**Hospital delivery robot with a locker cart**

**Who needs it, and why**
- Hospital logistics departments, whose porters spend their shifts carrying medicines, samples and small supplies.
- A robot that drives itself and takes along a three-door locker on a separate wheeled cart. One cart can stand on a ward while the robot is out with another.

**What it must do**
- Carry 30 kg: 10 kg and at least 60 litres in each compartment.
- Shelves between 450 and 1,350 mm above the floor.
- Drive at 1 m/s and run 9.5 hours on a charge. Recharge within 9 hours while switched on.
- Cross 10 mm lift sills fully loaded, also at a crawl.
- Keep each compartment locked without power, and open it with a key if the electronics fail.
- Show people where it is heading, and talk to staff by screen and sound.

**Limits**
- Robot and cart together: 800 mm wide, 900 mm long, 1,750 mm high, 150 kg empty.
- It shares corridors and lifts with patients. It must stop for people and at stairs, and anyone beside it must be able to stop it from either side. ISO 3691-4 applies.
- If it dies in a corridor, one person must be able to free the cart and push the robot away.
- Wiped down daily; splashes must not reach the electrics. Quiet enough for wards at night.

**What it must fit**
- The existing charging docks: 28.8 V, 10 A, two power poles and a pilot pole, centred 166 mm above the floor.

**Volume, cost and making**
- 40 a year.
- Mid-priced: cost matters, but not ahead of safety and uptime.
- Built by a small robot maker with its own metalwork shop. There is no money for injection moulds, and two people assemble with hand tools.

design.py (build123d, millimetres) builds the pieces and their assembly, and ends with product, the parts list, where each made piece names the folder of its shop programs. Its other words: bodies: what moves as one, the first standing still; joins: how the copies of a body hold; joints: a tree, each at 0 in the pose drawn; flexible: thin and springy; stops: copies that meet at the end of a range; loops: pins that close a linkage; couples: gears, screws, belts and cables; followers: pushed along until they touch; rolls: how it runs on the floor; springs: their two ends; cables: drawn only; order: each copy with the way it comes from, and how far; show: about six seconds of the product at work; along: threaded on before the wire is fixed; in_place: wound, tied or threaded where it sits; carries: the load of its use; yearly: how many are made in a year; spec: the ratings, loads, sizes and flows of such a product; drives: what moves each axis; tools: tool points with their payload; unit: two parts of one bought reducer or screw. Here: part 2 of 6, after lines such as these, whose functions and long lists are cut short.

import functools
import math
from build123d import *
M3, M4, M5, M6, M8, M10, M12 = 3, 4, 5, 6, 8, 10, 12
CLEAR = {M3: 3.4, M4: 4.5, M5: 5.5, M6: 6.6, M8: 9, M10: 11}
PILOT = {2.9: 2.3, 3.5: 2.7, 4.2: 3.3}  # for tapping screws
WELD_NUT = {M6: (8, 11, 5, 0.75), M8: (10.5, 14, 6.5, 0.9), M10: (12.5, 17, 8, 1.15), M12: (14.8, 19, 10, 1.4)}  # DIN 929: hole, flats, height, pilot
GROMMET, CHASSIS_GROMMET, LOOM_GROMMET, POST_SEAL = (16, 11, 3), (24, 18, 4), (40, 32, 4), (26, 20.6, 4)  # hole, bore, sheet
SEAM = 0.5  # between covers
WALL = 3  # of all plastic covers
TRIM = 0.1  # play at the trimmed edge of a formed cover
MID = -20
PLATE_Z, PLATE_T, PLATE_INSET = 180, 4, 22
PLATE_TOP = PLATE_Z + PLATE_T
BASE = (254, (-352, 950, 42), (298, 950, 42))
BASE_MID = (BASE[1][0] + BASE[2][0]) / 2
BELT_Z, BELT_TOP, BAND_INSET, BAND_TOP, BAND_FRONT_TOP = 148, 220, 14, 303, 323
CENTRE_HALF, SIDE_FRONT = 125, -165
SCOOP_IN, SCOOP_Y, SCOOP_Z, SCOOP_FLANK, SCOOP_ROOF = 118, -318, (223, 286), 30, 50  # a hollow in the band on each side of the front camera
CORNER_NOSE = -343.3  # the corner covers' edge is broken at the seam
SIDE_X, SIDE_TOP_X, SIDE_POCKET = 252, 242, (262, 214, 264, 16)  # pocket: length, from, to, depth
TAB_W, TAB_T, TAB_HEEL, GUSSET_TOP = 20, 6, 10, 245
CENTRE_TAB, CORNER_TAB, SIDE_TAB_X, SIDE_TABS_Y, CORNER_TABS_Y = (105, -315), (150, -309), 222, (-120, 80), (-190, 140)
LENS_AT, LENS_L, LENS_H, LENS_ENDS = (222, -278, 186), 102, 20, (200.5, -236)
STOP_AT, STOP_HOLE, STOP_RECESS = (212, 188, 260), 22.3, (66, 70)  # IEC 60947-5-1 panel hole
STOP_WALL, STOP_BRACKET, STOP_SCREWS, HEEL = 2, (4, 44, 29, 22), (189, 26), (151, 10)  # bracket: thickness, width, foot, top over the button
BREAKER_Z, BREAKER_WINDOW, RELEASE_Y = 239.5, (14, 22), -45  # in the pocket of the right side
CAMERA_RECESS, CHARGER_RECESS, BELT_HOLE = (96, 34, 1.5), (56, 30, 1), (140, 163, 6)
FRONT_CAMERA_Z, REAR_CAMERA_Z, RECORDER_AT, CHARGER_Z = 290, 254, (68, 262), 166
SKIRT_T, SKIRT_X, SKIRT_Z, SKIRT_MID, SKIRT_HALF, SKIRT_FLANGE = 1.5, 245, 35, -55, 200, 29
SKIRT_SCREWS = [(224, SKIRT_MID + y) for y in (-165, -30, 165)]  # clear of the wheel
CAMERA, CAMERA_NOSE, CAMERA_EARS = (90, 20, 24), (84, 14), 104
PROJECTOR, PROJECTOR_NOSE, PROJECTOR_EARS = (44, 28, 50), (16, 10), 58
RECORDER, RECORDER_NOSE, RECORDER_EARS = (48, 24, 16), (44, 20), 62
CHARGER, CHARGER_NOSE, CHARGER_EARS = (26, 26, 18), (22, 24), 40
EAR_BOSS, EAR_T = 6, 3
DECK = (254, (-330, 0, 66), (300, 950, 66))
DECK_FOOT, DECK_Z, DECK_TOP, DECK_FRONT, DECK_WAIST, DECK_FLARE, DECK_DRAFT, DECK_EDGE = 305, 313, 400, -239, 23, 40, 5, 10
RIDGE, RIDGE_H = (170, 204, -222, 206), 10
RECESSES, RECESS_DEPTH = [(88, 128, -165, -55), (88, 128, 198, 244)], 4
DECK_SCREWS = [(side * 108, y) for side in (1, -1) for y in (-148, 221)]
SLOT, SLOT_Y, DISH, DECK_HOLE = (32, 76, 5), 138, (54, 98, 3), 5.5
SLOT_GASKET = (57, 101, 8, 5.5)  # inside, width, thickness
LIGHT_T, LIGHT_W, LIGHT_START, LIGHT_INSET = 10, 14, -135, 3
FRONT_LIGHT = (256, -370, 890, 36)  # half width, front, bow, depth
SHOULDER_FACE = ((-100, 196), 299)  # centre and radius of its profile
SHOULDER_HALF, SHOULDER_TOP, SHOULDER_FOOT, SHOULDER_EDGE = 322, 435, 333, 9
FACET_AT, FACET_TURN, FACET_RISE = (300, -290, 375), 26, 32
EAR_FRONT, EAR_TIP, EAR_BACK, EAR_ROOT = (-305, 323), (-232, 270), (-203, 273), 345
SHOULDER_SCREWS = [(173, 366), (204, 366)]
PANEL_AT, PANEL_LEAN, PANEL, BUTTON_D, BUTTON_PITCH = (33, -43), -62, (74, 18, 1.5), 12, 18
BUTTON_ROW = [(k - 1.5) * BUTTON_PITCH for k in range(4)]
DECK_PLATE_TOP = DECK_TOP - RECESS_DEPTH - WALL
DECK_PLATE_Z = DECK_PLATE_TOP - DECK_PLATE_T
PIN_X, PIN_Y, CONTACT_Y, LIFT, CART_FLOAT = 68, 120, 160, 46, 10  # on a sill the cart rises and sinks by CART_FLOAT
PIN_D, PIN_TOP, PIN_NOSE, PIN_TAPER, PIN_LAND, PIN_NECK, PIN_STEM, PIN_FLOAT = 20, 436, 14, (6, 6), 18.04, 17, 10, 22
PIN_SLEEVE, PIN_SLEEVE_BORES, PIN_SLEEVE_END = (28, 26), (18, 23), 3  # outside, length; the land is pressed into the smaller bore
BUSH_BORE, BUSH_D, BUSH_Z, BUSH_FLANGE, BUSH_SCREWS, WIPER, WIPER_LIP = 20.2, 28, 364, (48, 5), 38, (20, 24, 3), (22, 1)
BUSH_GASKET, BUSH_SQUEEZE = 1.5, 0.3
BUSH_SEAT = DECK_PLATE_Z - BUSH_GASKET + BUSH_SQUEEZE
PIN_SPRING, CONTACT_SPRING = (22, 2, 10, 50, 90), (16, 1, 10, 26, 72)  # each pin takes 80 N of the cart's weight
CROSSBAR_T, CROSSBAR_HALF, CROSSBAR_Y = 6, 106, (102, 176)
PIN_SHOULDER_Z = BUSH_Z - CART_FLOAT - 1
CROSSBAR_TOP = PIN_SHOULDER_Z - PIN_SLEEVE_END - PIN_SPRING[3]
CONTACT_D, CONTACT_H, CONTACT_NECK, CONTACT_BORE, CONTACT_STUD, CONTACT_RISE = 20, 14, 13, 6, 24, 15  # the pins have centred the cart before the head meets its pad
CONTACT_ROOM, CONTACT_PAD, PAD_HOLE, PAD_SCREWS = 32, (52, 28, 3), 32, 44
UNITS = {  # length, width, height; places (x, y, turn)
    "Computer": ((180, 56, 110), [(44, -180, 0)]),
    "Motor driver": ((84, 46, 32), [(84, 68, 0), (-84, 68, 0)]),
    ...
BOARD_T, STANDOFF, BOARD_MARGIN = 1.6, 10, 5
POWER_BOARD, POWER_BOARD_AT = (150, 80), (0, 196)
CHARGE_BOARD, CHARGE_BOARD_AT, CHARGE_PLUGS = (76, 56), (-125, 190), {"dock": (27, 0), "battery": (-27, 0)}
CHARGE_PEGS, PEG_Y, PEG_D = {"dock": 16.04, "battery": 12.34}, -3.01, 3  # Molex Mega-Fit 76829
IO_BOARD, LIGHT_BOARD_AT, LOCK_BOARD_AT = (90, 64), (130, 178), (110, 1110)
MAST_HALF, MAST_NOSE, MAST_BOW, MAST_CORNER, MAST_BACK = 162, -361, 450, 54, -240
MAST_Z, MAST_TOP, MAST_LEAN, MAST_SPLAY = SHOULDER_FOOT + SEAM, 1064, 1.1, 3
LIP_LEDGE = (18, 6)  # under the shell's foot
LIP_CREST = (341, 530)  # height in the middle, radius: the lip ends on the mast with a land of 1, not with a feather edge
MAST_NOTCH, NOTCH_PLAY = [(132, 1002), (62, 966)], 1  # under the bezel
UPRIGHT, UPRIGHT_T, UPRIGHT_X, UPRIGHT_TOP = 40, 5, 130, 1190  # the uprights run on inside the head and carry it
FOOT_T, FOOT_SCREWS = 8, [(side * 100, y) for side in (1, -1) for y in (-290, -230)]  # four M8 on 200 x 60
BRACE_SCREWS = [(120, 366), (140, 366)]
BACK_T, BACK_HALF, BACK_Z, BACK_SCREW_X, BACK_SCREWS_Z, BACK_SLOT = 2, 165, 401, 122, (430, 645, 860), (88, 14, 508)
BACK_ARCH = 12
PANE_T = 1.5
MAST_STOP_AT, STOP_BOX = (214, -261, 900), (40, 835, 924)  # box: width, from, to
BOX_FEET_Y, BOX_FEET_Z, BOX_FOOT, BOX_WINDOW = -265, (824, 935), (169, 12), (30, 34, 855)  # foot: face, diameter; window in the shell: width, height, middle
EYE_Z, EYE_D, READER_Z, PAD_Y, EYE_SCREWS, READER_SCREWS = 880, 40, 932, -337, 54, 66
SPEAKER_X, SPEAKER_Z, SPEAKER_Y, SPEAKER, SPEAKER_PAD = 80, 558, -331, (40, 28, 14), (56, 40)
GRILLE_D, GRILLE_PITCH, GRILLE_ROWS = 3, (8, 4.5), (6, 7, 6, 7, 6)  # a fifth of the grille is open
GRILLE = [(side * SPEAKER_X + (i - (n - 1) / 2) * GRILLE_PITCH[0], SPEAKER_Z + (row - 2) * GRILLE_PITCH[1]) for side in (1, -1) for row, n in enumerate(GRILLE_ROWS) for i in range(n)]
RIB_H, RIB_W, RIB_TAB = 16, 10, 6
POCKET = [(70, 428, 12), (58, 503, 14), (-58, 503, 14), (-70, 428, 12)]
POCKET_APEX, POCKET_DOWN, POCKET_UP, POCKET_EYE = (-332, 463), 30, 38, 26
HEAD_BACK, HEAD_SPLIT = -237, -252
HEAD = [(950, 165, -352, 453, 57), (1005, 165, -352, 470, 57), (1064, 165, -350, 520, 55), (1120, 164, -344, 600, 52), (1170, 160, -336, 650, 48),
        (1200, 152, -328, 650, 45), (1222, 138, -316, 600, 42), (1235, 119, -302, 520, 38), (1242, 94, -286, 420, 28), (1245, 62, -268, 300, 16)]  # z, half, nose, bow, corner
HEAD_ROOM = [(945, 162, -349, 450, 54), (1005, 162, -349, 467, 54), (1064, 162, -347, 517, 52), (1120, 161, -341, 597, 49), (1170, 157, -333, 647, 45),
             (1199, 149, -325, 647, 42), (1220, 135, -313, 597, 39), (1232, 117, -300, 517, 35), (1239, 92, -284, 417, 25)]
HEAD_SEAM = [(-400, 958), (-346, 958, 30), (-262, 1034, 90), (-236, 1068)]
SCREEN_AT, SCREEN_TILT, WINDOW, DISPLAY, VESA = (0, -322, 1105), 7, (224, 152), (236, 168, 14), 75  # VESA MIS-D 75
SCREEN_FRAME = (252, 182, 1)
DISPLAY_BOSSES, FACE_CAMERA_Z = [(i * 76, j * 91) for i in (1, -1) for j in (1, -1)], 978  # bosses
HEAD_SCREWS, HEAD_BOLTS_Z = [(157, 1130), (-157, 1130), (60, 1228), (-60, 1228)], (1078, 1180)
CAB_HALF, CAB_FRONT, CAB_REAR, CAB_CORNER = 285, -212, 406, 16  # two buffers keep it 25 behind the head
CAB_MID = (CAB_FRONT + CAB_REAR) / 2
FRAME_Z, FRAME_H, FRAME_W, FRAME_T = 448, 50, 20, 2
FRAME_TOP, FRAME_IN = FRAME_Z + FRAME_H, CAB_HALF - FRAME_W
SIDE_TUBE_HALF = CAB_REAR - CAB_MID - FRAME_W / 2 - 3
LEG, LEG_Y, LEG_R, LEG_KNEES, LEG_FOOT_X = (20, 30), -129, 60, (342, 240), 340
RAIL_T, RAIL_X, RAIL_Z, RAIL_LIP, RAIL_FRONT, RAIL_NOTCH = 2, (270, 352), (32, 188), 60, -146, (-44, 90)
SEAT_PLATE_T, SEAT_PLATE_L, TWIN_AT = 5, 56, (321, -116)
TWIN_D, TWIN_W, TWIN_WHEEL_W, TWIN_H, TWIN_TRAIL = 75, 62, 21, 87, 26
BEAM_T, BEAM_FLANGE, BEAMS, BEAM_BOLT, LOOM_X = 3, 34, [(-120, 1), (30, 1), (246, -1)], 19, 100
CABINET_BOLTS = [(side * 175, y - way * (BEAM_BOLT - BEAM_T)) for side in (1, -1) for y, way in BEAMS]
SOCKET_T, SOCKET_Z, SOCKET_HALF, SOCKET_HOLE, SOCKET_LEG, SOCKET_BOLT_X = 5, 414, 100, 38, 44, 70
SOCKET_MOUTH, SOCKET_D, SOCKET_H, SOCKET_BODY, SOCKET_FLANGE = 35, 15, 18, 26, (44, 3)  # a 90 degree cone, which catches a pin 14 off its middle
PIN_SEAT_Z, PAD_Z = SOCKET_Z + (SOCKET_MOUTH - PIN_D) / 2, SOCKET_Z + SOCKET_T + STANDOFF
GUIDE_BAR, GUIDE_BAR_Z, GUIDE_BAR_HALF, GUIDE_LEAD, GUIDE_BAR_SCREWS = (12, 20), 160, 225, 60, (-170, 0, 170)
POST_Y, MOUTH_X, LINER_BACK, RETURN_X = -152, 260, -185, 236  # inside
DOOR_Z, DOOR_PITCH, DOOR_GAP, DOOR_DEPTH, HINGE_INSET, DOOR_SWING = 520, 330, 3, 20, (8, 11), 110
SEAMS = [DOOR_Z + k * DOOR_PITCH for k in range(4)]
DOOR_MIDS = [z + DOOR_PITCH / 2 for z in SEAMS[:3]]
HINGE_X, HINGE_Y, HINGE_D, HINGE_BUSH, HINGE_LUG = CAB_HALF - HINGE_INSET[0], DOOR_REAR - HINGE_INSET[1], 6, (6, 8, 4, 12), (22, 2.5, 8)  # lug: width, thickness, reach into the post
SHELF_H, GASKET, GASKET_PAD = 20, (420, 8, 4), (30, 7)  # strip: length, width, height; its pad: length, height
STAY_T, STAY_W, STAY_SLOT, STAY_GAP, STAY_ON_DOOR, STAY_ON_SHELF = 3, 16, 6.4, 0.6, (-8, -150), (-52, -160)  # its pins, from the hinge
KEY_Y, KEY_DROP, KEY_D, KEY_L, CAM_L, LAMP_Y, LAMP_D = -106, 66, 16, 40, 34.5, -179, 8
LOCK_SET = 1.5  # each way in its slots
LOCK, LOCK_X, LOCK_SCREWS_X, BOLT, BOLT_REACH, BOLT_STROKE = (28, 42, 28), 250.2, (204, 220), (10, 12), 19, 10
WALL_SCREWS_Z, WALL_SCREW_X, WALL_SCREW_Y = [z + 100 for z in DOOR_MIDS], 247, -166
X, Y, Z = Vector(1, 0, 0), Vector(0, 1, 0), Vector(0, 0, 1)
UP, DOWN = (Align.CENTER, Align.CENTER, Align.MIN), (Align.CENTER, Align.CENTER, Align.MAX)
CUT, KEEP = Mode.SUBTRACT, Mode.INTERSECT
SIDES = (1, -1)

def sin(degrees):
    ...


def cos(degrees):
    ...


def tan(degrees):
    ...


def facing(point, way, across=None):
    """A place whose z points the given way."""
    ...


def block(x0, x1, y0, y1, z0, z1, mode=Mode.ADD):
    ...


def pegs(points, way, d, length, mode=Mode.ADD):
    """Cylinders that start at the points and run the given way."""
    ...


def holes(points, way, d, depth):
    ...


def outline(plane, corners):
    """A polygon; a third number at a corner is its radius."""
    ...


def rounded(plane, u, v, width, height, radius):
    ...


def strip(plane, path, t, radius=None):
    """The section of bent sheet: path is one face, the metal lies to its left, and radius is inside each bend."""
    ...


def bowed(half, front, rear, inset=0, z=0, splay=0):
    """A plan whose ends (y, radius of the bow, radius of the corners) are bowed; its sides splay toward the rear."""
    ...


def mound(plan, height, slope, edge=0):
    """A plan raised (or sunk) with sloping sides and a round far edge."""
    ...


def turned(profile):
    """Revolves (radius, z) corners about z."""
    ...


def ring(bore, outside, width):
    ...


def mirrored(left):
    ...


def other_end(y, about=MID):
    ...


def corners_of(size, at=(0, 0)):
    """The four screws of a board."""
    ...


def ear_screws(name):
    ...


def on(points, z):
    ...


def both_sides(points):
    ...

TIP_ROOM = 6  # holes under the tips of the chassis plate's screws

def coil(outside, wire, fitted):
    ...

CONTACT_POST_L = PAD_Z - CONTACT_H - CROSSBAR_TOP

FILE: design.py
def sprung_stem(collar, neck_d, neck, groove, bore):
    """The corners of a stem that slides in the crossbar, between its neck and a circlip DIN 471 10 x 1."""
    stem = PIN_STEM / 2
    return [(neck_d / 2, collar), (neck_d / 2, neck), (stem, neck), (stem, groove), (4.8, groove), (4.8, groove - 1.1),
            (stem, groove - 1.1), (stem, groove - 3.5), (stem - 0.5, groove - 4), (bore / 2, groove - 4)]


def make_coupling_pin():
    """From the top of the crossbar. Its tip draws the cart to the middle, its seat bears in the socket's cone, and its nose tows in the bore."""
    top, seat, shoulder, r, nose = PIN_TOP - CROSSBAR_TOP, PIN_SEAT_Z - CROSSBAR_TOP, PIN_SHOULDER_Z - CROSSBAR_TOP, PIN_D / 2, PIN_NOSE / 2
    land, under = PIN_LAND / 2, shoulder - PIN_SLEEVE_END
    with BuildPart() as pin:
        turned([(0, top), (PIN_TAPER[0] / 2, top), (nose, top - PIN_TAPER[1]), (nose, seat + r - nose), (r, seat), (r, shoulder), (land, shoulder), (land, under),
                *sprung_stem(under - 1, PIN_NECK, PIN_FLOAT, -CROSSBAR_T - CART_FLOAT, 0)])
    return pin.part


def make_pin_sleeve():
    """From the pin's shoulder down over its spring. The switch sees it all through the cart's float, and loses it if the pin has missed its socket."""
    (outside, length), (bore, room) = PIN_SLEEVE, PIN_SLEEVE_BORES
    with BuildPart() as sleeve:
        turned([(bore / 2, 0), (outside / 2 - 0.5, 0), (outside / 2, -0.5), (outside / 2, 0.5 - length), (outside / 2 - 0.5, -length), (room / 2 + 0.5, -length), (room / 2, 0.5 - length),
                (room / 2, -PIN_SLEEVE_END), (bore / 2, -PIN_SLEEVE_END)])
    return sleeve.part


def make_pin_bush():
    """From the face that bears on its gasket; the wiper snaps in over a lip at its lower end."""
    low, top, bore, body = BUSH_Z - BUSH_SEAT, DECK_PLATE_TOP - BUSH_SEAT, BUSH_BORE / 2, BUSH_D / 2
    lip = low + WIPER_LIP[1]
    with BuildPart() as bush:
        turned([(WIPER_LIP[0] / 2, low), (body, low), (body, -BUSH_FLANGE[1]), (BUSH_FLANGE[0] / 2, -BUSH_FLANGE[1]), (BUSH_FLANGE[0] / 2, 0), (body, 0), (body, top - 0.5), (body - 0.5, top),
                (bore + 0.5, top), (bore, top - 0.5), (bore, lip + WIPER[2]), (WIPER[1] / 2, lip + WIPER[2]), (WIPER[1] / 2, lip), (WIPER_LIP[0] / 2, lip)])
        holes(both_sides([(BUSH_SCREWS / 2, 0, 0)]), -Z, CLEAR[M4], BUSH_FLANGE[1])
    return bush.part


def make_bush_gasket():
    with BuildPart() as gasket:
        add(ring(BUSH_D, BUSH_FLANGE[0], BUSH_GASKET))
        holes(both_sides([(BUSH_SCREWS / 2, 0, 0)]), Z, CLEAR[M4], BUSH_GASKET)
    return gasket.part


def make_pin_spring():
    return coil(*PIN_SPRING[:2], PIN_SPRING[3])


def make_contact_post():
    """From the top of the crossbar; a spring keeps its head on the cart's pad, and the cable runs through it. Lowered, the head still fills its seal."""
    top, r, collar, thread = CONTACT_POST_L, CONTACT_D / 2, CONTACT_SPRING[3], CONTACT_POST_L - CONTACT_STUD - 2
    with BuildPart() as post:
        turned([(CONTACT_BORE / 2, CONTACT_ROOM - 1.5), (5.5, CONTACT_ROOM), (5.5, thread), (M12 / 2, thread), (M12 / 2, top), (r, top), (r, collar),
                *sprung_stem(collar, CONTACT_NECK, CART_FLOAT, -CROSSBAR_T - CONTACT_RISE, CONTACT_BORE)])
    return post.part


def make_contact_spring():
    return coil(*CONTACT_SPRING[:2], CONTACT_SPRING[3])


def make_slot_gasket():
    """Foam between deck plate and deck, which sinks 1.5 into it. It walls in a well under each slot, whose floor is sealed and drains to the floor through a hose."""
    width, length, rim, thick = SLOT_GASKET
    with BuildPart() as gasket:
        extrude(rounded(Plane.XY, 0, 0, width + 2 * rim, length + 2 * rim, 12 + rim), thick)
        extrude(rounded(Plane.XY, 0, 0, width, length, 12), thick, mode=CUT)
    return gasket.part


def board(size):
    with BuildPart() as card:
        extrude(rounded(Plane.XY, 0, 0, *size, 3), BOARD_T)
        holes(on(corners_of(size), 0), Z, 3.2, BOARD_T)
    return card.part


def make_power_board():
    return board(POWER_BOARD)


def make_charge_board():
    with BuildPart() as card:
        add(board(CHARGE_BOARD))
        holes([(x + side * CHARGE_PEGS[name] / 2, y + PEG_Y, 0) for name, (x, y) in CHARGE_PLUGS.items() for side in SIDES], Z, PEG_D, BOARD_T)
    return card.part


def make_output_board():
    """Three switched loads, three lamps and three inputs: one runs the base's lights, one the locker."""
    return board(IO_BOARD)


# ---------------------------------------------------------------- black covers and lights

BAND_NOSE = BASE[1][0] + BAND_INSET
FRONT_CAMERA = facing((0, BAND_NOSE + WALL + 1.5, FRONT_CAMERA_Z), -Y)
REAR_CAMERA = facing((0, other_end(BAND_NOSE + WALL + 1.5, BASE_MID), REAR_CAMERA_Z), Y)
RECORDER_TURN = 4
RECORDER_PLACE = facing((RECORDER_AT[0], BAND_NOSE + WALL + 3, RECORDER_AT[1]), (sin(RECORDER_TURN), -cos(RECORDER_TURN), 0), (cos(RECORDER_TURN), sin(RECORDER_TURN), 0))
CHARGER_PLACE = facing((0, BASE[2][0] - WALL - 0.5, CHARGER_Z), Y)
LENS_PLANE = Plane(origin=LENS_AT, x_dir=(1, 1, 0), z_dir=(1, -1, 0))


def seat_for(place, nose, ears):
    """A window for a unit's nose, and a boss for each of its two ears."""
    plane, way = Plane(place), Plane(place).z_dir
    feet = [plane.from_local_coords((side * ears / 2, 0, -EAR_BOSS)) for side in SIDES]
    pegs(feet, way, 8, EAR_BOSS + 1.5)
    holes(feet, way, PILOT[2.9], EAR_BOSS + 1.2)
    extrude(rounded(plane.offset(-1), 0, 0, nose[0] + 0.8, nose[1] + 0.8, min(nose) / 2 - 0.6), 12, mode=CUT)


def scoop(side, grow):
    """A hollow in the front of the band; it deepens toward the middle and ends at the cameras' block."""
    back, inner, (low, high), depth = SCOOP_Y + grow, SCOOP_IN - grow * tan(45 - SCOOP_FLANK / 2), SCOOP_Z, 30
    roof = high + grow * tan(45 - SCOOP_ROOF / 2)
    with BuildPart() as hollow:
        extrude(outline(Plane.XY, [(side * inner, back, 4 + grow), (side * BASE[0], back), (side * BASE[0], back - depth), (side * (inner - depth * tan(SCOOP_FLANK)), back - depth)]), DECK_TOP)
        extrude(outline(Plane.YZ, [(back + 1, low - grow), (back + 1, roof - tan(SCOOP_ROOF)), (back - depth, roof + depth * tan(SCOOP_ROOF)), (back - depth, low - grow)]), BASE[0], both=True, mode=KEEP)
    return hollow.part


@functools.cache
def base_body(inset=0):
    """The belt with the narrower band above it; inside, the step slopes."""
    with BuildPart() as body:
        if inset:
            extrude(bowed(*BASE, inset=inset, z=BELT_Z), BELT_TOP - BELT_Z - BAND_INSET - inset, dir=Z)
            add(mound(bowed(*BASE, inset=inset, z=BELT_TOP - BAND_INSET - inset), BAND_INSET + 1, 44))
        else:
            extrude(bowed(*BASE, z=BELT_Z), BELT_TOP - BELT_Z, dir=Z)
            fillet(body.edges().group_by(Axis.Z)[-1], 4)
        extrude(bowed(*BASE, inset=BAND_INSET + inset, z=BELT_Z), BAND_FRONT_TOP - BELT_Z, dir=Z)
        add([scoop(side, inset) for side in SIDES], mode=CUT)
    return body.part


def cover(x0, x1, y0, y1, top):
    """That part of the base's skin."""
    add(base_body())
    add(base_body(WALL), mode=CUT)
    block(x0, x1, y0, y1, BELT_Z, top, KEEP)


def tab(x, y, way, gussets=False):
    """A foot on the chassis plate that reaches from its screw out to the belt."""
    end, more = Vector(x, y) + way * 60, 2 * TAB_HEEL - TAB_W
    with BuildPart() as foot:
        extrude(rounded(Plane.XY.offset(PLATE_TOP), (x + end.X) / 2, (y + end.Y) / 2, abs(end.X - x) + TAB_W + more * abs(way.X), abs(end.Y - y) + TAB_W + more * abs(way.Y), 2), TAB_T)
        for side in SIDES if gussets else ():
            plane = Plane(origin=Vector(x, y) + way.cross(Z) * side * (TAB_W - WALL) / 2, x_dir=way, z_dir=way.cross(Z))
            extrude(outline(plane, [(2 - TAB_HEEL, PLATE_TOP + TAB_T), (60, PLATE_TOP + TAB_T), (60, GUSSET_TOP), (11, GUSSET_TOP)]), WALL / 2, both=True)
        add(base_body(1), mode=KEEP)
        holes([(x, y, PLATE_TOP)], Z, CLEAR[M4], TAB_T)
    return foot.part


def recess(place, size, inset):
    """A shallow field round a window, which follows the bow of the cover."""
    with BuildPart() as field:
        extrude(rounded(Plane(place), 0, 0, *size[:2], 6), 12)
        extrude(bowed(*BASE, inset=inset + size[2], z=BELT_Z), BAND_TOP, dir=Z, mode=CUT)
    return field.part


def lens_body(outer, inner, grow):
    """A band round the front left corner of the belt, between two insets."""
    with BuildPart() as body:
        extrude(bowed(*BASE, inset=outer, z=BELT_Z), BELT_TOP - BELT_Z, dir=Z)
        extrude(bowed(*BASE, inset=inner, z=BELT_Z), BELT_TOP - BELT_Z, dir=Z, mode=CUT)
        extrude(rounded(LENS_PLANE.offset(-30), 0, 0, LENS_L + 2 * grow, LENS_H + 2 * grow, 6 + grow), 90, mode=KEEP)
    return body.part


def lens_window():
    """For the front left corner; its ends are blunted square to the wall."""
    with BuildPart() as mouth:
        extrude(bowed(*BASE, inset=-1, z=BELT_Z), BELT_TOP - BELT_Z, dir=Z)
        extrude(bowed(*BASE, inset=1, z=BELT_Z), BELT_TOP - BELT_Z, dir=Z, mode=CUT)
        extrude(rounded(Plane.XZ, LENS_ENDS[0] + 50, LENS_AT[2], 100, LENS_H + 0.6, 6.3), 400, mode=KEEP)
        extrude(rounded(Plane.YZ, LENS_ENDS[1] - 60, LENS_AT[2], 120, LENS_H + 0.6, 6.3), 400, mode=KEEP)
    with BuildPart() as window:
        add([mouth.part, lens_body(-1, WALL + 1, 0.3)])
    return window.part


def make_front_cover():
    with BuildPart() as part:
        cover(-CENTRE_HALF, CENTRE_HALF, -400, 0, BAND_FRONT_TOP)
        for side in SIDES:
            add(tab(side * CENTRE_TAB[0], CENTRE_TAB[1], -Y, gussets=True))
        seat_for(FRONT_CAMERA, CAMERA_NOSE, CAMERA_EARS)
        seat_for(RECORDER_PLACE, RECORDER_NOSE, RECORDER_EARS)
        add(recess(FRONT_CAMERA, CAMERA_RECESS, BAND_INSET), mode=CUT)
    return part.part


def make_rear_cover():
    with BuildPart() as part:
        cover(-CENTRE_HALF, CENTRE_HALF, 0, 400, BAND_TOP - SEAM)
        for side in SIDES:
            add(tab(side * CENTRE_TAB[0], other_end(CENTRE_TAB[1], BASE_MID), Y, gussets=True))
        seat_for(REAR_CAMERA, CAMERA_NOSE, CAMERA_EARS)
        seat_for(CHARGER_PLACE, CHARGER_NOSE, CHARGER_EARS)
        add([recess(REAR_CAMERA, CAMERA_RECESS, BAND_INSET), recess(CHARGER_PLACE, CHARGER_RECESS, 0)], mode=CUT)
    return part.part


@functools.cache
def make_left_front_corner():
    with BuildPart() as part:
        cover(CENTRE_HALF + SEAM, 400, CORNER_NOSE, SIDE_FRONT - SEAM, BAND_FRONT_TOP)
        block(0, 400, DECK_FRONT - 4, 0, DECK_Z - 1, BAND_FRONT_TOP, CUT)
        add([tab(*CORNER_TAB, -Y), tab(SIDE_TAB_X, CORNER_TABS_Y[0], X)])
        add(lens_window(), mode=CUT)
    return part.part


def make_right_front_corner():
    return mirrored(make_left_front_corner())


@functools.cache
def make_left_rear_corner():
    x, y, z = STOP_AT
    with BuildPart() as niche:
        extrude(rounded(Plane.YZ.offset(x - STOP_WALL), y, z, STOP_RECESS[0] + 2 * WALL, STOP_RECESS[1] + 2 * WALL, 8 + WALL), 40)
        extrude(bowed(*BASE, inset=BAND_INSET + 1, z=BELT_Z), BAND_TOP, dir=Z, mode=KEEP)
    with BuildPart() as part:
        cover(CENTRE_HALF + SEAM, 400, other_end(SIDE_FRONT) + SEAM, other_end(CORNER_NOSE, BASE_MID), BAND_TOP - SEAM)
        add([niche.part, tab(CORNER_TAB[0], other_end(CORNER_TAB[1], BASE_MID), Y, gussets=True), tab(SIDE_TAB_X, CORNER_TABS_Y[1], X, gussets=True)])
        block(BASE[0] - PLATE_INSET + 0.3, BASE[0] - 1, HEEL[0] - HEEL[1] / 2, HEEL[0] + HEEL[1] / 2, PLATE_Z - TAB_T, PLATE_TOP + TAB_T)  # passes the cart's knocks on to the chassis plate's edge
        holes([(BELT_HOLE[0], 400, BELT_HOLE[1])], -Y, BELT_HOLE[2], 140)
        extrude(rounded(Plane.YZ.offset(x), y, z, *STOP_RECESS, 8), 40, mode=CUT)
        holes([STOP_AT], -X, STOP_HOLE, STOP_WALL)
        mirror(lens_window(), about=Plane.XZ.offset(-BASE_MID), mode=CUT)
    return part.part


def make_right_rear_corner():
    return mirrored(make_left_rear_corner())


@functools.cache
def make_side_cover():
    length, low, high, depth = SIDE_POCKET
    half, top, floor, inner = MID - SIDE_FRONT, BAND_TOP - SEAM, SIDE_X - depth, BASE[0] - BAND_INSET - WALL
    section = Plane.XZ.offset(-MID)
    face = [(SIDE_X, BELT_Z), (SIDE_X, low - 6), (SIDE_TOP_X + 4, high + 8), (SIDE_TOP_X, top)]
    gusset = [(SIDE_TAB_X - TAB_HEEL, PLATE_TOP + TAB_T), (SIDE_X - 2, PLATE_TOP + TAB_T), (SIDE_X - 2, low - 10), (floor - 2, low + 7), (floor - 2, GUSSET_TOP), (floor - 6, GUSSET_TOP)]
    with BuildPart() as part:
        extrude(outline(section, face + [(x - WALL, z) for x, z in face[::-1]]), half, both=True)
        for way in SIDES:  # returns that meet the corner covers
            extrude(outline(section.offset(way * (half - WALL / 2)), face + [(inner, top), (inner, BELT_TOP - BAND_INSET - WALL), (SIDE_X - WALL, PLATE_TOP), (SIDE_X - WALL, BELT_Z)]), WALL / 2, both=True)
        extrude(outline(section, [(floor - WALL, low + 6), (SIDE_X - WALL, low - 11), (SIDE_X - 1, low - 11), (SIDE_TOP_X + 2, high + 9), (floor - WALL, high - 5)]), length / 2 + WALL, both=True)
        extrude(outline(section, [(floor, low + 8), (SIDE_X + 2, low - 10), (SIDE_X + 2, high + 12), (floor, high - 7)]), length / 2, both=True, mode=CUT)
        for y in SIDE_TABS_Y:
            block(SIDE_TAB_X - TAB_HEEL, SIDE_X - 1, y - TAB_W / 2, y + TAB_W / 2, PLATE_TOP, PLATE_TOP + TAB_T)
            for way in SIDES:
                extrude(outline(Plane.XZ.offset(way * (TAB_W - WALL) / 2 - y), gusset), WALL / 2, both=True)
            holes([(SIDE_TAB_X, y, PLATE_TOP)], Z, CLEAR[M4], TAB_T)
    return part.part


def make_switch_cover():
    """The right side's cover, with main breaker and release switch in its pocket; drawn as the left one lies."""
    floor = SIDE_X - SIDE_POCKET[3]
    with BuildPart() as part:
        add(make_side_cover())
        extrude(rounded(Plane.YZ.offset(floor), other_end(UNITS["Main breaker"][1][0][1]), BREAKER_Z, *BREAKER_WINDOW, 2), -WALL, mode=CUT)
        holes([(floor, other_end(RELEASE_Y), BREAKER_Z)], -X, STOP_HOLE, WALL)
    return part.part


def make_skirt():
    """Its holes serve either side."""
    tips = [(SIDE_TAB_X, y) for y in (*SIDE_TABS_Y, *CORNER_TABS_Y)]
    with BuildPart() as skirt:
        extrude(strip(Plane.XZ.offset(-SKIRT_MID), [(SKIRT_X, SKIRT_Z), (SKIRT_X, PLATE_Z), (SKIRT_X - SKIRT_FLANGE, PLATE_Z)], SKIRT_T), SKIRT_HALF, both=True)
        fillet(skirt.edges().filter_by(Axis.X).group_by(Axis.Z)[0], 10)
        for points, d in ((SKIRT_SCREWS, CLEAR[M4]), (tips, TIP_ROOM)):
            holes(on(sorted({*points, *[(x, other_end(y, SKIRT_MID)) for x, y in points]}), PLATE_Z), -Z, d, SKIRT_T)
        for x, y in ear_screws("Main breaker"):  # notches for these screws' tips, on the right side
            extrude(rounded(Plane.XY.offset(PLATE_Z), -x - 2, other_end(y, SKIRT_MID), TIP_ROOM + 4, TIP_ROOM, 2), -SKIRT_T, mode=CUT)
    return skirt.part


def make_corner_lens():
    with BuildPart() as lens:
        add([lens_body(-0.8, WALL, 0), lens_body(WALL, WALL + 2, 3)])
    return lens.part


def light_line(outer, inner, z, height):
    with BuildPart() as line:
        extrude(bowed(*DECK, inset=outer, z=z), height, dir=Z)
        extrude(bowed(*DECK, inset=inner, z=z), height, dir=Z, mode=CUT)
        block(-300, 300, -400, LIGHT_START, z, z + height, CUT)
    return line.part


def make_deck_light():
    return light_line(LIGHT_INSET, LIGHT_INSET + LIGHT_W, BAND_TOP, LIGHT_T)


def front_arc(outer, inner, half, z, height):
    _, nose, bow, _ = FRONT_LIGHT
    with BuildPart() as arc:
        with BuildSketch(Plane.XY.offset(z)):
            with Locations((0, nose + bow)):
                Circle(bow - outer)
                Circle(bow - inner, mode=CUT)
            with Locations((0, nose)):
                Rectangle(2 * half, bow, mode=KEEP)
        extrude(amount=height)
    return arc.part


def make_front_light():
    with BuildPart() as light:
        add(front_arc(0, FRONT_LIGHT[3], FRONT_LIGHT[0], BAND_FRONT_TOP, LIGHT_T))
        fillet(light.edges().filter_by(Axis.Z), 3)
    return light.part


# ---------------------------------------------------------------- deck and shoulders


def pad_plan(side, x0, x1, y0, y1, z, corner, inset):
    return rounded(Plane.XY.offset(z), side * (x0 + x1) / 2, (y0 + y1) / 2, x1 - x0 - 2 * inset, y1 - y0 - 2 * inset, corner - inset)


def deck_body(inset=0):
    """The outside, or with an inset the room under the skin."""
    flare, waist, top = inset / cos(DECK_FLARE), DECK_WAIST + inset / cos(DECK_DRAFT), DECK_TOP - inset
    knee = DECK_FOOT + (waist - flare) / (tan(DECK_FLARE) - tan(DECK_DRAFT))
    with BuildPart() as body:
        add(mound(bowed(*DECK, inset=flare, z=DECK_FOOT), 45, DECK_FLARE))
        add(mound(bowed(*DECK, inset=waist, z=DECK_FOOT), top - DECK_FOOT, DECK_DRAFT, DECK_EDGE - inset))
        fillet(body.edges().filter_by_position(Axis.Z, knee - 0.01, knee + 0.01), 45 + inset)
        for side in SIDES:
            add(mound(pad_plan(side, *RIDGE, top, 16, inset * tan(30)), RIDGE_H, 30, 5 - inset))
            for recess in RECESSES:
                add(mound(pad_plan(side, *recess, top, 12, -inset * tan(15)), -RECESS_DEPTH, 60), mode=CUT)
            grow = inset * tan(15)
            add(mound(rounded(Plane.XY.offset(top), side * PIN_X, SLOT_Y, DISH[0] + 2 * grow, DISH[1] + 2 * grow, 11 + grow), -DISH[2], 60), mode=CUT)
    return body.part


def deck_slots(z):
    return [rounded(Plane.XY.offset(z), side * PIN_X, SLOT_Y, *SLOT) for side in SIDES]


def make_deck():
    with BuildPart() as deck:
        add(deck_body())
        add(deck_body(WALL), mode=CUT)
        block(-300, 300, DECK_FRONT, 400, DECK_Z + TRIM, DECK_TOP + 2 * RIDGE_H, KEEP)
        for slot in deck_slots(DECK_PLATE_Z):
            extrude(slot, 20, mode=CUT)
        holes(on(DECK_SCREWS, DECK_PLATE_Z), Z, DECK_HOLE, 20)  # wide, as the deck grows with warmth
    return deck.part


FACET = Plane(origin=FACET_AT, x_dir=(-sin(FACET_TURN), cos(FACET_TURN), 0), z_dir=(cos(FACET_TURN) * cos(FACET_RISE), sin(FACET_TURN) * cos(FACET_RISE), sin(FACET_RISE)))
PANEL_PLANE = Plane(FACET.location * Location((*PANEL_AT, 0), (0, 0, PANEL_LEAN)))
BUTTONS = [PANEL_PLANE.from_local_coords((u, 0, 0)) for u in BUTTON_ROW]


def shoulder_body(inset=0):
    """A sloping cheek beside the mast that ends in an ear."""
    centre, radius = SHOULDER_FACE
    low, far, knee = 240, -180, EAR_BACK[1] + 18
    bend = inset * math.tan(math.atan2(EAR_BACK[0] - MAST_BACK, EAR_ROOT - knee) / 2)
    with BuildPart() as body:
        with BuildSketch(Plane.YZ):
            with Locations(centre):
                Circle(radius - inset)
        revolve(axis=Axis((0, FRONT_LIGHT[1] + FRONT_LIGHT[2], 0), Z), revolution_arc=30)
        block(0, SHOULDER_HALF - inset, -450, far, low, SHOULDER_TOP - inset, KEEP)
        split(bisect_by=FACET.offset(-inset), keep=Keep.BOTTOM)
        fillet([edge for edge in body.edges() if edge.center().X > 1 and edge.center().Z > low + 1 and edge.center().Y < far - 1], SHOULDER_EDGE - inset)
        back = [(EAR_BACK[0] - inset, low), (EAR_BACK[0] - inset, knee - bend), (MAST_BACK - inset, EAR_ROOT - bend), (MAST_BACK - inset, 500)]
        extrude(outline(Plane.YZ, [(0, low), *back, (0, 500)]), 400, both=True, mode=CUT)
    return body.part


@functools.cache
def shoulder_shell(gap):
    with BuildPart() as part:
        add(shoulder_body())
        add(shoulder_body(WALL), mode=CUT)
        extrude(outline(Plane.YZ, [(-450, EAR_FRONT[1]), (*EAR_FRONT, 12), (*EAR_TIP, 6), (EAR_BACK[0] + 6, EAR_BACK[1] + 1), (EAR_BACK[0] + 6, 200), (-450, 200)]), 400, mode=CUT)
        block(0, FRONT_LIGHT[0] + 1, -450, 0, 200, SHOULDER_FOOT + SEAM, CUT)  # over the light line
        block(0, DECK[0] - 2, MAST_BACK, 0, 200, SHOULDER_TOP, CUT)  # beside the deck
        feet = [(x, MAST_BACK, z) for x, z in SHOULDER_SCREWS]
        pegs(feet, -Y, 11, 16)
        holes(feet, -Y, PILOT[4.2], 14)
        add(mast_body(-gap), mode=CUT)
    return part.part


def plain_shoulder():
    with BuildPart() as part:
        add(shoulder_shell(SEAM))
        split(bisect_by=Plane.YZ.offset(CENTRE_HALF + SEAM))  # the seam runs on from the covers below
    return part.part


def make_shoulder_lip():
    """Bonded round the foot of the mast, between the shoulders."""
    with BuildPart() as ledge:
        add(shoulder_body(1))
        block(0, CENTRE_HALF, -400, UPRIGHT_FRONT, MAST_Z, MAST_Z + LIP_LEDGE[1], KEEP)
        add(mast_body(LIP_LEDGE[0]), mode=CUT)
    with BuildPart() as lip:
        add([shoulder_shell(TRIM), ledge.part])
        split(bisect_by=Plane.YZ.offset(CENTRE_HALF), keep=Keep.BOTTOM)
        mirror(about=Plane.YZ)
        holes([(0, UPRIGHT_FRONT, sum(LIP_CREST))], -Y, 2 * LIP_CREST[1], UPRIGHT_FRONT - FRONT_LIGHT[1])
    return lip.part


def make_left_shoulder():
    with BuildPart() as part:
        add(plain_shoulder())
        holes([point + PANEL_PLANE.z_dir for point in BUTTONS], -PANEL_PLANE.z_dir, BUTTON_D + 0.4, WALL + 2)
    return part.part


def make_right_shoulder():
    return mirrored(plain_shoulder())


def make_button_panel():
    with BuildPart() as panel:
        extrude(rounded(Plane.XY, 0, 0, *PANEL[:2], PANEL[1] / 2), PANEL[2])
        holes([(u, 0, 0) for u in BUTTON_ROW], Z, BUTTON_D + 0.2, PANEL[2])
    return panel.part

# ---------------------------------------------------------------- mast and head

UPRIGHT_IN, UPRIGHT_FRONT, FOOT_TOP = UPRIGHT_X - UPRIGHT / 2, MAST_BACK - UPRIGHT, PLATE_TOP + FOOT_T
RIB_SCREW_Y = UPRIGHT_FRONT + 14
UPRIGHT_THREADS = [([(x, MAST_BACK, z) for x, z in BRACE_SCREWS], -Y, M5), ([(UPRIGHT_IN, RIB_SCREW_Y, z) for z in (SPEAKER_Z, EYE_Z)], X, M4),
                   ([(BACK_SCREW_X, MAST_BACK, z) for z in BACK_SCREWS_Z] + [(UPRIGHT_X, MAST_BACK, z) for z in HEAD_BOLTS_Z], -Y, M4),
                   ([(UPRIGHT_X + UPRIGHT / 2, BOX_FEET_Y, z) for z in BOX_FEET_Z], -X, M6)]


def pocket_face(tilt):
    """The place behind the upper (tilt > 0) or lower face of the pocket."""
    along, way = Vector(0, -sin(abs(tilt)), math.copysign(cos(tilt), tilt)), Vector(0, -cos(tilt), -sin(tilt))
    return facing(Vector(0, *POCKET_APEX) + along * POCKET_EYE - way * WALL, way)


PROJECTOR_PLACE, POCKET_CAMERA = pocket_face(POCKET_DOWN), pocket_face(-POCKET_UP)
SCREEN = Plane(facing(SCREEN_AT, (0, -cos(SCREEN_TILT), sin(SCREEN_TILT))))
FACE_CAMERA = facing((0, HEAD[0][2] + WALL + 3.1, FACE_CAMERA_Z), -Y)  # its bosses end on a whole layer


@functools.cache
def mast_body(inset=0):
    """The outside, or with an inset the room inside; it leans back a little."""
    low = MAST_Z - 30
    with BuildPart() as body:
        plan = bowed(MAST_HALF, (MAST_NOSE, MAST_BOW, MAST_CORNER), (MAST_BACK + 40, 0, 20), inset, low, MAST_SPLAY)
        extrude(plan.rotate(Axis((0, MAST_NOSE, low), X), -MAST_LEAN), MAST_TOP - low + 30, dir=(0, sin(MAST_LEAN), cos(MAST_LEAN)))
    return body.part


def mast_notch(y, play=0):
    (wide, high), (narrow, low) = [(x + play, z - play) for x, z in MAST_NOTCH]
    half = [(wide, MAST_TOP + 20), (wide, high, 8 + play), (narrow, high, 4 - play), (narrow, low, 6 + play)]
    return outline(Plane.XZ.offset(-y), half + [(-x, *rest) for x, *rest in half[::-1]])


def pocket_window(y, grow=0):
    return outline(Plane.XZ.offset(-y), [(x + math.copysign(grow, x), z + math.copysign(grow, z - POCKET_APEX[1]), r + grow) for x, z, r in POCKET])


def make_mast_shell():
    with BuildPart() as shell:
        add(mast_body())
        add(mast_body(WALL), mode=CUT)
        block(-200, 200, -400, MAST_BACK - 2 * TRIM, MAST_Z + LIP_LEDGE[1] + TRIM, MAST_TOP, KEEP)
        for window in (mast_notch(-400, NOTCH_PLAY), pocket_window(-400)):
            extrude(window, 120, dir=Y, mode=CUT)
        holes([(0, -400, EYE_Z)], Y, EYE_D + 1, 100)
        holes([(x, -400, z) for x, z in GRILLE], Y, GRILLE_D, 100)
        holes([(-200, BOX_FEET_Y, z) for z in BOX_FEET_Z], X, BOX_FOOT[1] + 1, 400)
        extrude(rounded(Plane.YZ, MAST_STOP_AT[1], BOX_WINDOW[2], *BOX_WINDOW[:2], 6), 200, both=True, mode=CUT)  # cables of the stop buttons
    return shell.part


@functools.cache
def make_left_stop_box():
    """Holds a stop button beside the mast. Its two feet pass through the shell and take a blow on the button to the upright."""
    (x, y, _), (width, low, high), (face, d) = MAST_STOP_AT, STOP_BOX, BOX_FOOT
    plane, middle = Plane.YZ.offset(UPRIGHT_X), (low + high) / 2
    feet = [(UPRIGHT_X + UPRIGHT / 2, BOX_FEET_Y, z) for z in BOX_FEET_Z]
    with BuildPart() as box:
        extrude(rounded(plane, y, middle, width, high - low, 8), x - UPRIGHT_X)
        fillet(box.edges().group_by(Axis.X)[-1], 2)
        extrude(rounded(plane, y, sum(BOX_FEET_Z) / 2, width, BOX_FEET_Z[1] - BOX_FEET_Z[0] + 20, 8), face - UPRIGHT_X)
        extrude(rounded(plane, y, middle, width - 2 * WALL, high - low - 2 * WALL, 5), x - WALL - UPRIGHT_X, mode=CUT)
        add(mast_body(-TRIM), mode=CUT)
        pegs(feet, X, d, face - feet[0][0])
        holes(feet, X, CLEAR[M6], face - feet[0][0])
        holes([MAST_STOP_AT], -X, STOP_HOLE, WALL)
    return box.part


def make_right_stop_box():
    return mirrored(make_left_stop_box())


def back_plan(y, grow=0):
    """The outline of the mast's back, arched at the top."""
    half, top = BACK_HALF + grow, MAST_TOP + grow
    with BuildSketch(Plane.XZ.offset(-y)) as plan:
        with BuildLine():
            Polyline((half, top), (half, BACK_Z), (-half, BACK_Z), (-half, top))
            ThreePointArc((-half, top), (0, top + BACK_ARCH), (half, top))
        make_face()
    return plan.sketch


def make_mast_back():
    with BuildPart() as back:
        extrude(back_plan(MAST_BACK), BACK_T, dir=Y)
        fillet(back.edges().filter_by(Axis.Y), 3)
        holes(both_sides([(BACK_SCREW_X, MAST_BACK, z) for z in BACK_SCREWS_Z]), Y, CLEAR[M4], BACK_T)
        extrude(rounded(Plane.XZ.offset(-MAST_BACK), 0, BACK_SLOT[2], *BACK_SLOT[:2], BACK_SLOT[1] / 2), BACK_T, dir=Y, mode=CUT)
    return back.part


def make_mast_window():
    """Opal pane behind the slot in the mast's back."""
    with BuildPart() as pane:
        extrude(rounded(Plane.XY, 0, 0, BACK_SLOT[0] + 16, BACK_SLOT[1] + 16, 4), PANE_T)
    return pane.part


@functools.cache
def make_left_upright():
    with BuildPart() as tube:
        block(UPRIGHT_IN, UPRIGHT_IN + UPRIGHT, UPRIGHT_FRONT, MAST_BACK, FOOT_TOP, UPRIGHT_TOP)
        block(UPRIGHT_IN + UPRIGHT_T, UPRIGHT_IN + UPRIGHT - UPRIGHT_T, UPRIGHT_FRONT + UPRIGHT_T, MAST_BACK - UPRIGHT_T, FOOT_TOP, UPRIGHT_TOP, CUT)
        for points, way, d in UPRIGHT_THREADS:
            holes(points, way, d, UPRIGHT_T)
    return tube.part


def make_right_upright():
    return mirrored(make_left_upright())


def make_mast_foot():
    half = [(56, -226, 8), (56, -303, 3), (118, -303, 6), (162, -288, 6), (162, -214, 6)]
    with BuildPart() as foot:
        extrude(outline(Plane.XY.offset(PLATE_TOP), half + [(-x, y, r) for x, y, r in half[::-1]]), FOOT_T)
        holes(on(FOOT_SCREWS, PLATE_TOP), Z, CLEAR[M8], FOOT_T)
    return foot.part


def rib(z):
    """A former inside the mast's shell, with a tab on each upright."""
    low, high, tab_x = z - RIB_H / 2, z + RIB_H / 2, UPRIGHT_IN - 0.2
    with BuildPart() as former:
        block(-200, 200, -400, UPRIGHT_FRONT - SEAM, low, high)
        add(mast_body(WALL + RIB_W), mode=CUT)
        for side in SIDES:
            block(side * (tab_x - RIB_TAB), side * tab_x, -400, RIB_SCREW_Y + 8, low, high)
            holes([(side * tab_x, RIB_SCREW_Y, z)], -side * X, CLEAR[M4], RIB_TAB)
    return former.part


def make_speaker_rib():
    width, height = SPEAKER_PAD
    with BuildPart() as part:
        add(rib(SPEAKER_Z))
        for side in SIDES:
            x = side * SPEAKER_X
            block(x - width / 2, x + width / 2, -400, SPEAKER_Y + 4, SPEAKER_Z - height / 2, SPEAKER_Z + height / 2)
        add(mast_body(WALL + 0.1), mode=KEEP)
        for side in SIDES:
            extrude(rounded(Plane.XZ.offset(-SPEAKER_Y - 4), side * SPEAKER_X, SPEAKER_Z, SPEAKER[0] - 4, SPEAKER[1] - 4, 8), 40, mode=CUT)
    return part.part


def make_camera_rib():
    with BuildPart() as part:
        add(rib(EYE_Z))
        block(-42, 42, -400, PAD_Y, EYE_Z - 25, READER_Z + 10)
        add(mast_body(WALL + 0.1), mode=KEEP)
        block(-42, 42, PAD_Y, PAD_Y + 10, EYE_Z - 25, READER_Z + 10, CUT)
        holes([(0, PAD_Y, EYE_Z)], -Y, EYE_D + 0.6, 20)
        holes(both_sides([(EYE_SCREWS / 2, PAD_Y, EYE_Z), (READER_SCREWS / 2, PAD_Y, READER_Z)]), -Y, PILOT[2.9], 20)
    return part.part


def pocket_wedge(grow):
    y, z = POCKET_APEX[0] + grow / cos((POCKET_DOWN + POCKET_UP) / 2), POCKET_APEX[1]
    return outline(Plane.YZ, [(y, z), (y - 60 * tan(POCKET_DOWN), z + 60), (-400, z + 60), (-400, z - 60), (y - 60 * tan(POCKET_UP), z - 60)])


def pocket_body(grow):
    with BuildPart() as body:
        extrude(pocket_window(-400, 2 * grow), 100, dir=Y)
        extrude(pocket_wedge(grow), 100, both=True, mode=KEEP)
    return body.part


def make_sensor_pocket():
    """The projector looks down out of its upper face, a depth camera up out of the lower."""
    with BuildPart() as flange:
        extrude(pocket_window(-400, 9), 100, dir=Y)
        add(mast_body(2 * WALL), mode=CUT)
    with BuildPart() as part:
        add(pocket_body(WALL))
        add(flange.part)
        add(mast_body(WALL + 0.1), mode=KEEP)
        for place, size in ((PROJECTOR_PLACE, PROJECTOR), (POCKET_CAMERA, CAMERA)):
            extrude(rounded(Plane(place), 0, 0, size[0] + 1, size[1] + 1, 1), -20, mode=CUT)
        seat_for(PROJECTOR_PLACE, PROJECTOR_NOSE, PROJECTOR_EARS)
        seat_for(POCKET_CAMERA, CAMERA_NOSE, CAMERA_EARS)
        add(pocket_body(0), mode=CUT)
    return part.part


def evened(rows, count=22):
    """Rows at even steps along the outline, on curves that never overshoot the given ones."""
    steps = [math.dist(a[:2], b[:2]) for a, b in zip(rows, rows[1:])]
    rates = [[(v - u) / step for u, v in zip(a, b)] for a, b, step in zip(rows, rows[1:], steps)]
    slopes = [rates[0], *([2 * p * q / (p + q) if p * q > 0 else 0 for p, q in zip(a, b)] for a, b in zip(rates, rates[1:])), rates[-1]]
    for i in range(count):
        run, k = i * sum(steps) / (count - 1), 0
        while k < len(steps) - 1 and run > steps[k]:
            run, k = run - steps[k], k + 1
        t, h = run / steps[k], steps[k]
        yield [(1 - t) ** 2 * ((1 + 2 * t) * a + t * h * p) + t * t * ((3 - 2 * t) * b + (t - 1) * h * q) for a, b, p, q in zip(rows[k], rows[k + 1], slopes[k], slopes[k + 1])]


@functools.cache
def head_body(rows, back):
    with BuildPart() as body:
        loft([bowed(half, (nose, bow, corner), (back, 0, 5 + back - HEAD_BACK), 0, z, MAST_SPLAY) for z, half, nose, bow, corner in evened(rows)])
    return body.part


@functools.cache
def head_shell():
    outside = head_body(tuple(HEAD), HEAD_BACK)
    with BuildPart() as fillings:
        extrude(rounded(SCREEN.offset(-2), 0, 26, 2 * MAST_HALF, DISPLAY[1] + 60, 8), 40)  # the display's seat runs out into the skin
        pegs([SCREEN.from_local_coords((u, v, TRIM - DISPLAY[2])) for u, v in DISPLAY_BOSSES], SCREEN.z_dir, 10, 50)  # a little short, so that the plate presses the display home
        for x, z in HEAD_SCREWS:
            out = math.copysign(1, x)
            block(x - 6 * out, x + 20 * out, HEAD_SPLIT - 16, HEAD_BACK, z - 6, z + 14)
    with BuildPart() as room:
        add(head_body(tuple(HEAD_ROOM), HEAD_BACK - WALL))
        add(fillings.part, mode=CUT)
    with BuildPart() as shell:
        add(outside)
        add(room.part, mode=CUT)
        extrude(outline(Plane.YZ, [*HEAD_SEAM, (HEAD_BACK + 1, 900), (-400, 900)]), 200, both=True, mode=CUT)
    return shell.part


def make_face_bezel():
    """Its lip lies over the top of the mast's shell."""
    with BuildPart() as mast:
        add(mast_body(-0.4))
        block(-200, 200, -400, 0, MAST_TOP + SEAM, 1200, CUT)
        extrude(mast_notch(-400), 120, dir=Y, mode=CUT)
    outside = head_body(tuple(HEAD), HEAD_BACK)
    with BuildPart() as frame:  # a step round the screen
        extrude(rounded(SCREEN.offset(-4), 0, 0, *SCREEN_FRAME[:2], 14), 40)
        add(Pos(0, SCREEN_FRAME[2], 0) * outside, mode=CUT)
    with BuildPart() as bezel:
        add(head_shell())
        block(-200, 200, HEAD_SPLIT, 0, 900, 1300, CUT)
        lip = [face for face in bezel.faces() if face.normal_at().Z < -0.3 and abs(face.normal_at().X) < 0.001]
        fillet([edge for face in lip for edge in face.edges() if outside.shell().distance_to(edge @ 0.5) < 0.01], 1)
        add(mast.part, mode=CUT)
        add(frame.part, mode=CUT)
        loft([rounded(SCREEN.offset(rise), 0, 0, WINDOW[0] + rise / 2, WINDOW[1] + rise / 2, 4 + rise / 4) for rise in (0, 40)], mode=CUT)
        extrude(rounded(SCREEN.offset(0.2), 0, 0, DISPLAY[0] + 0.8, DISPLAY[1] + 0.8, 4), -DISPLAY[2] - 0.2, mode=CUT)
        holes([SCREEN.from_local_coords((u, v, -DISPLAY[2])) for u, v in DISPLAY_BOSSES], SCREEN.z_dir, PILOT[3.5], 12)
        holes([(x, HEAD_SPLIT, z) for x, z in HEAD_SCREWS], -Y, PILOT[3.5], 12)
        seat_for(FACE_CAMERA, CAMERA_NOSE, CAMERA_EARS)
    return bezel.part


def make_face_back():
    with BuildPart() as back:
        add(head_shell())
        block(-200, 200, HEAD_SPLIT, 0, MAST_TOP + 1, 1300, KEEP)
        extrude(back_plan(MAST_BACK - 1, 1), 2 * WALL, dir=Y, mode=CUT)
        for side in SIDES:  # seats on the uprights
            block(side * (UPRIGHT_IN - 1), side * (UPRIGHT_IN + UPRIGHT + 1), HEAD_SPLIT, MAST_BACK, MAST_TOP, UPRIGHT_TOP + 1, CUT)
        holes([(x, HEAD_BACK, z) for x, z in HEAD_SCREWS], -Y, 3.9, 20)
        holes([(x, HEAD_BACK + 1, z) for x, z in HEAD_SCREWS], -Y, 7.4, 7)
        holes(both_sides([(UPRIGHT_X, HEAD_BACK + 1, z) for z in HEAD_BOLTS_Z]), -Y, CLEAR[M4], WALL + 1)
    return back.part


def make_display_plate():
    with BuildPart() as plate:
        extrude(rounded(Plane.XY, 0, 0, 2 * DISPLAY_BOSSES[0][0] + 14, 2 * DISPLAY_BOSSES[0][1] + 12, 6), BACK_T)
        holes(on(DISPLAY_BOSSES, 0), Z, 3.9, BACK_T)
        holes([(i * VESA / 2, j * VESA / 2, 0) for i in SIDES for j in SIDES], Z, CLEAR[M4], BACK_T)
        extrude(rounded(Plane.XY, 0, 0, 50, 50, 8), BACK_T, mode=CUT)  # the display's socket
    return plate.part


# ---------------------------------------------------------------- cart

LEG_X = CAB_HALF - LEG[0] / 2
LEG_PATH = [(LEG_X, FRAME_Z), (LEG_X, LEG_KNEES[0]), (LEG_FOOT_X, LEG_KNEES[1]), (LEG_FOOT_X, RAIL_Z[1])]
BEAM_BOLTS_Y = [y + way * BEAM_BOLT for y, way in BEAMS]
SOCKET_BOLTS = both_sides([(SOCKET_BOLT_X, y) for y in BEAM_BOLTS_Y[1:]])
CONTACT_PAD_SCREWS = [(PIN_X + way * PAD_SCREWS / 2, CONTACT_Y) for way in SIDES]
SUNK_HEAD, SUNK_DEPTH = 11.2, 0.4  # ISO 10642 M5, and how far it lies under the face


def tube_section(plane, width, height, wall):
    with BuildSketch(plane) as section:
        RectangleRounded(width, height, 1.5 * wall)
        RectangleRounded(width - 2 * wall, height - 2 * wall, 0.5 * wall, mode=CUT)
    return section.sketch


def make_side_tube():
    """Along y; its ends are cut back toward the outside."""
    with BuildPart() as tube:
        extrude(tube_section(Plane.XZ, FRAME_W, FRAME_H, FRAME_T), SIDE_TUBE_HALF + FRAME_W, both=True)
        for way in SIDES:
            split(bisect_by=Plane(origin=(0, way * SIDE_TUBE_HALF, 0), z_dir=(1, way, 0)), keep=Keep.BOTTOM)
    return tube.part


def make_end_tube():
    with BuildPart() as tube:
        extrude(tube_section(Plane.YZ, FRAME_W, FRAME_H, FRAME_T), FRAME_IN, both=True)
    return tube.part


def make_corner_cap():
    with BuildPart() as cap:
        extrude(rounded(Plane.XY, 0, 0, 25, FRAME_H - 1, 2), FRAME_T)
    return cap.part


def make_leg():
    with BuildPart() as leg:
        with BuildLine(Plane.XZ):
            path = FilletPolyline(*LEG_PATH, radius=LEG_R)
        sweep(tube_section(Plane.XY.offset(FRAME_Z).shift_origin((LEG_X, 0, FRAME_Z)), *LEG, FRAME_T), path)
    return leg.part


def make_side_rail():
    """About the cart's middle; notched for the casters."""
    (inner, outer), (low, top) = RAIL_X, RAIL_Z
    half, notch = CAB_MID - RAIL_FRONT, CAB_MID - RAIL_NOTCH[0]
    with BuildPart() as rail:
        extrude(strip(Plane.XZ, [(outer, low), (outer, top), (inner, top), (inner, top - RAIL_LIP)], RAIL_T), half, both=True)
        for way in SIDES:
            corners = [(way * notch, low - 1), (way * notch, RAIL_NOTCH[1], 18), (way * (half + 1), RAIL_NOTCH[1]), (way * (half + 1), low - 1)]
            extrude(outline(Plane.YZ, corners), outer + 1, mode=CUT)
        holes([(inner, y, GUIDE_BAR_Z) for y in GUIDE_BAR_SCREWS], X, CLEAR[M5], RAIL_T)
    return rail.part


def make_caster_seat():
    """Closes a rail's end and takes the caster's stem; about the rail's middle, from its end."""
    half, top = (RAIL_X[1] - RAIL_X[0]) / 2 - RAIL_T, RAIL_Z[1] - RAIL_T
    with BuildPart() as seat:
        extrude(strip(Plane.YZ, [(0, top), (0, TWIN_H), (SEAT_PLATE_L, TWIN_H)], SEAT_PLATE_T), half, both=True)
        chamfer(seat.edges().filter_by(Axis.Y).group_by(Axis.Z)[-1], 2.5)
        holes(both_sides([(TWIN_AT[0] - sum(RAIL_X) / 2, TWIN_AT[1] - RAIL_FRONT, TWIN_H)]), Z, WELD_NUT[M10][0], SEAT_PLATE_T)  # one for each side of the cart
    return seat.part


def make_cross_beam():
    """A Z: the upper flange takes the cabinet, the lower the socket plate."""
    with BuildPart() as beam:
        path = [(BEAM_T - BEAM_FLANGE, FRAME_TOP - BEAM_T), (0, FRAME_TOP - BEAM_T), (0, FRAME_Z), (BEAM_FLANGE, FRAME_Z)]
        extrude(strip(Plane.YZ, path, BEAM_T), FRAME_IN, both=True)
        holes(both_sides([(CABINET_BOLTS[0][0], BEAM_T - BEAM_BOLT, FRAME_TOP)]), -Z, 7.5, BEAM_T)
        holes(both_sides([(SOCKET_BOLT_X, BEAM_BOLT, FRAME_Z)]), Z, 10, BEAM_T)
        holes(both_sides([(LOOM_X, 0, FRAME_Z + FRAME_H / 2)]), Y, GROMMET[0], BEAM_T)  # the locker's cable
    return beam.part


def make_socket_plate():
    front, rear, top = BEAMS[1][0] + 2 * BEAM_T, BEAMS[2][0] - 2 * BEAM_T, FRAME_Z - SOCKET_T
    path = [(front, top), (front + SOCKET_LEG, top), (front + SOCKET_LEG, SOCKET_Z), (rear - SOCKET_LEG, SOCKET_Z), (rear - SOCKET_LEG, top), (rear, top)]
    with BuildPart() as plate:
        extrude(strip(Plane.YZ, path, SOCKET_T), SOCKET_HALF, both=True)
        holes(on(SOCKET_BOLTS, top), Z, CLEAR[M8], SOCKET_T)
        holes(both_sides([(PIN_X, PIN_Y, SOCKET_Z)]), Z, SOCKET_HOLE, SOCKET_T)
        holes([(PIN_X, CONTACT_Y, SOCKET_Z)], Z, PAD_HOLE, SOCKET_T)
        holes(on(CONTACT_PAD_SCREWS, SOCKET_Z), Z, M3, SOCKET_T)
    return plate.part


def make_socket_cone():
    """Welded into the socket plate from above; its mouth lies flush with the underside."""
    mouth, bore, spigot, flange, body, neck = SOCKET_MOUTH / 2, SOCKET_D / 2, SOCKET_HOLE / 2 - TRIM, SOCKET_FLANGE[0] / 2, SOCKET_BODY / 2, SOCKET_T + SOCKET_FLANGE[1]
    with BuildPart() as cone:
        turned([(mouth, 0), (spigot - 0.5, 0), (spigot, 0.5), (spigot, SOCKET_T), (flange, SOCKET_T), (flange, neck), (body, neck), (body, SOCKET_H), (bore, SOCKET_H), (bore, mouth - bore)])
    return cone.part


def make_guide_bar():
    """Lines a side rail, and centres the cart on the robot's belt; its face looks along +z."""
    thick, high = GUIDE_BAR
    sink = SUNK_HEAD / 2 + SUNK_DEPTH
    with BuildPart() as bar:
        Box(2 * GUIDE_BAR_HALF + 2 * thick * tan(GUIDE_LEAD), high, thick, align=UP)
        for way in SIDES:
            split(bisect_by=Plane(origin=(way * GUIDE_BAR_HALF, 0, thick / 2), z_dir=(way * cos(GUIDE_LEAD), 0, sin(GUIDE_LEAD))), keep=Keep.BOTTOM)
        with Locations(*[(x, 0, thick) for x in GUIDE_BAR_SCREWS]):
            CounterSinkHole(CLEAR[M5] / 2, sink, counter_sink_angle=90)
    return bar.part


# ---------------------------------------------------------------- cabinet

POST_REAR = other_end(POST_Y, CAB_MID)
LOCKS_Z = [z - KEY_DROP for z in DOOR_MIDS]
BACK_PANEL_HALF = CAB_MID - WALL_SCREW_Y + 16
PLATE_WINDOW = (290, 330, 30)
BOLT_WINDOW = (BOLT[0] + 2 * (LOCK_SET + SEAM), BOLT[1] + 3, 1)
STAY_PINS = [Vector(HINGE_X + x, HINGE_Y + y) for x, y in (STAY_ON_DOOR, STAY_ON_SHELF)]
STAY_WAY = (STAY_PINS[1] - STAY_PINS[0]).normalized()
STAY_REACH = [(Vector(STAY_ON_DOOR).rotate(Axis.Z, turn) - Vector(STAY_ON_SHELF)).length for turn in (0, DOOR_SWING)]
STAYS_Z = [z - SHELF_H / 2 - 2 * STAY_T - STAY_GAP for z in SEAMS[1:]]
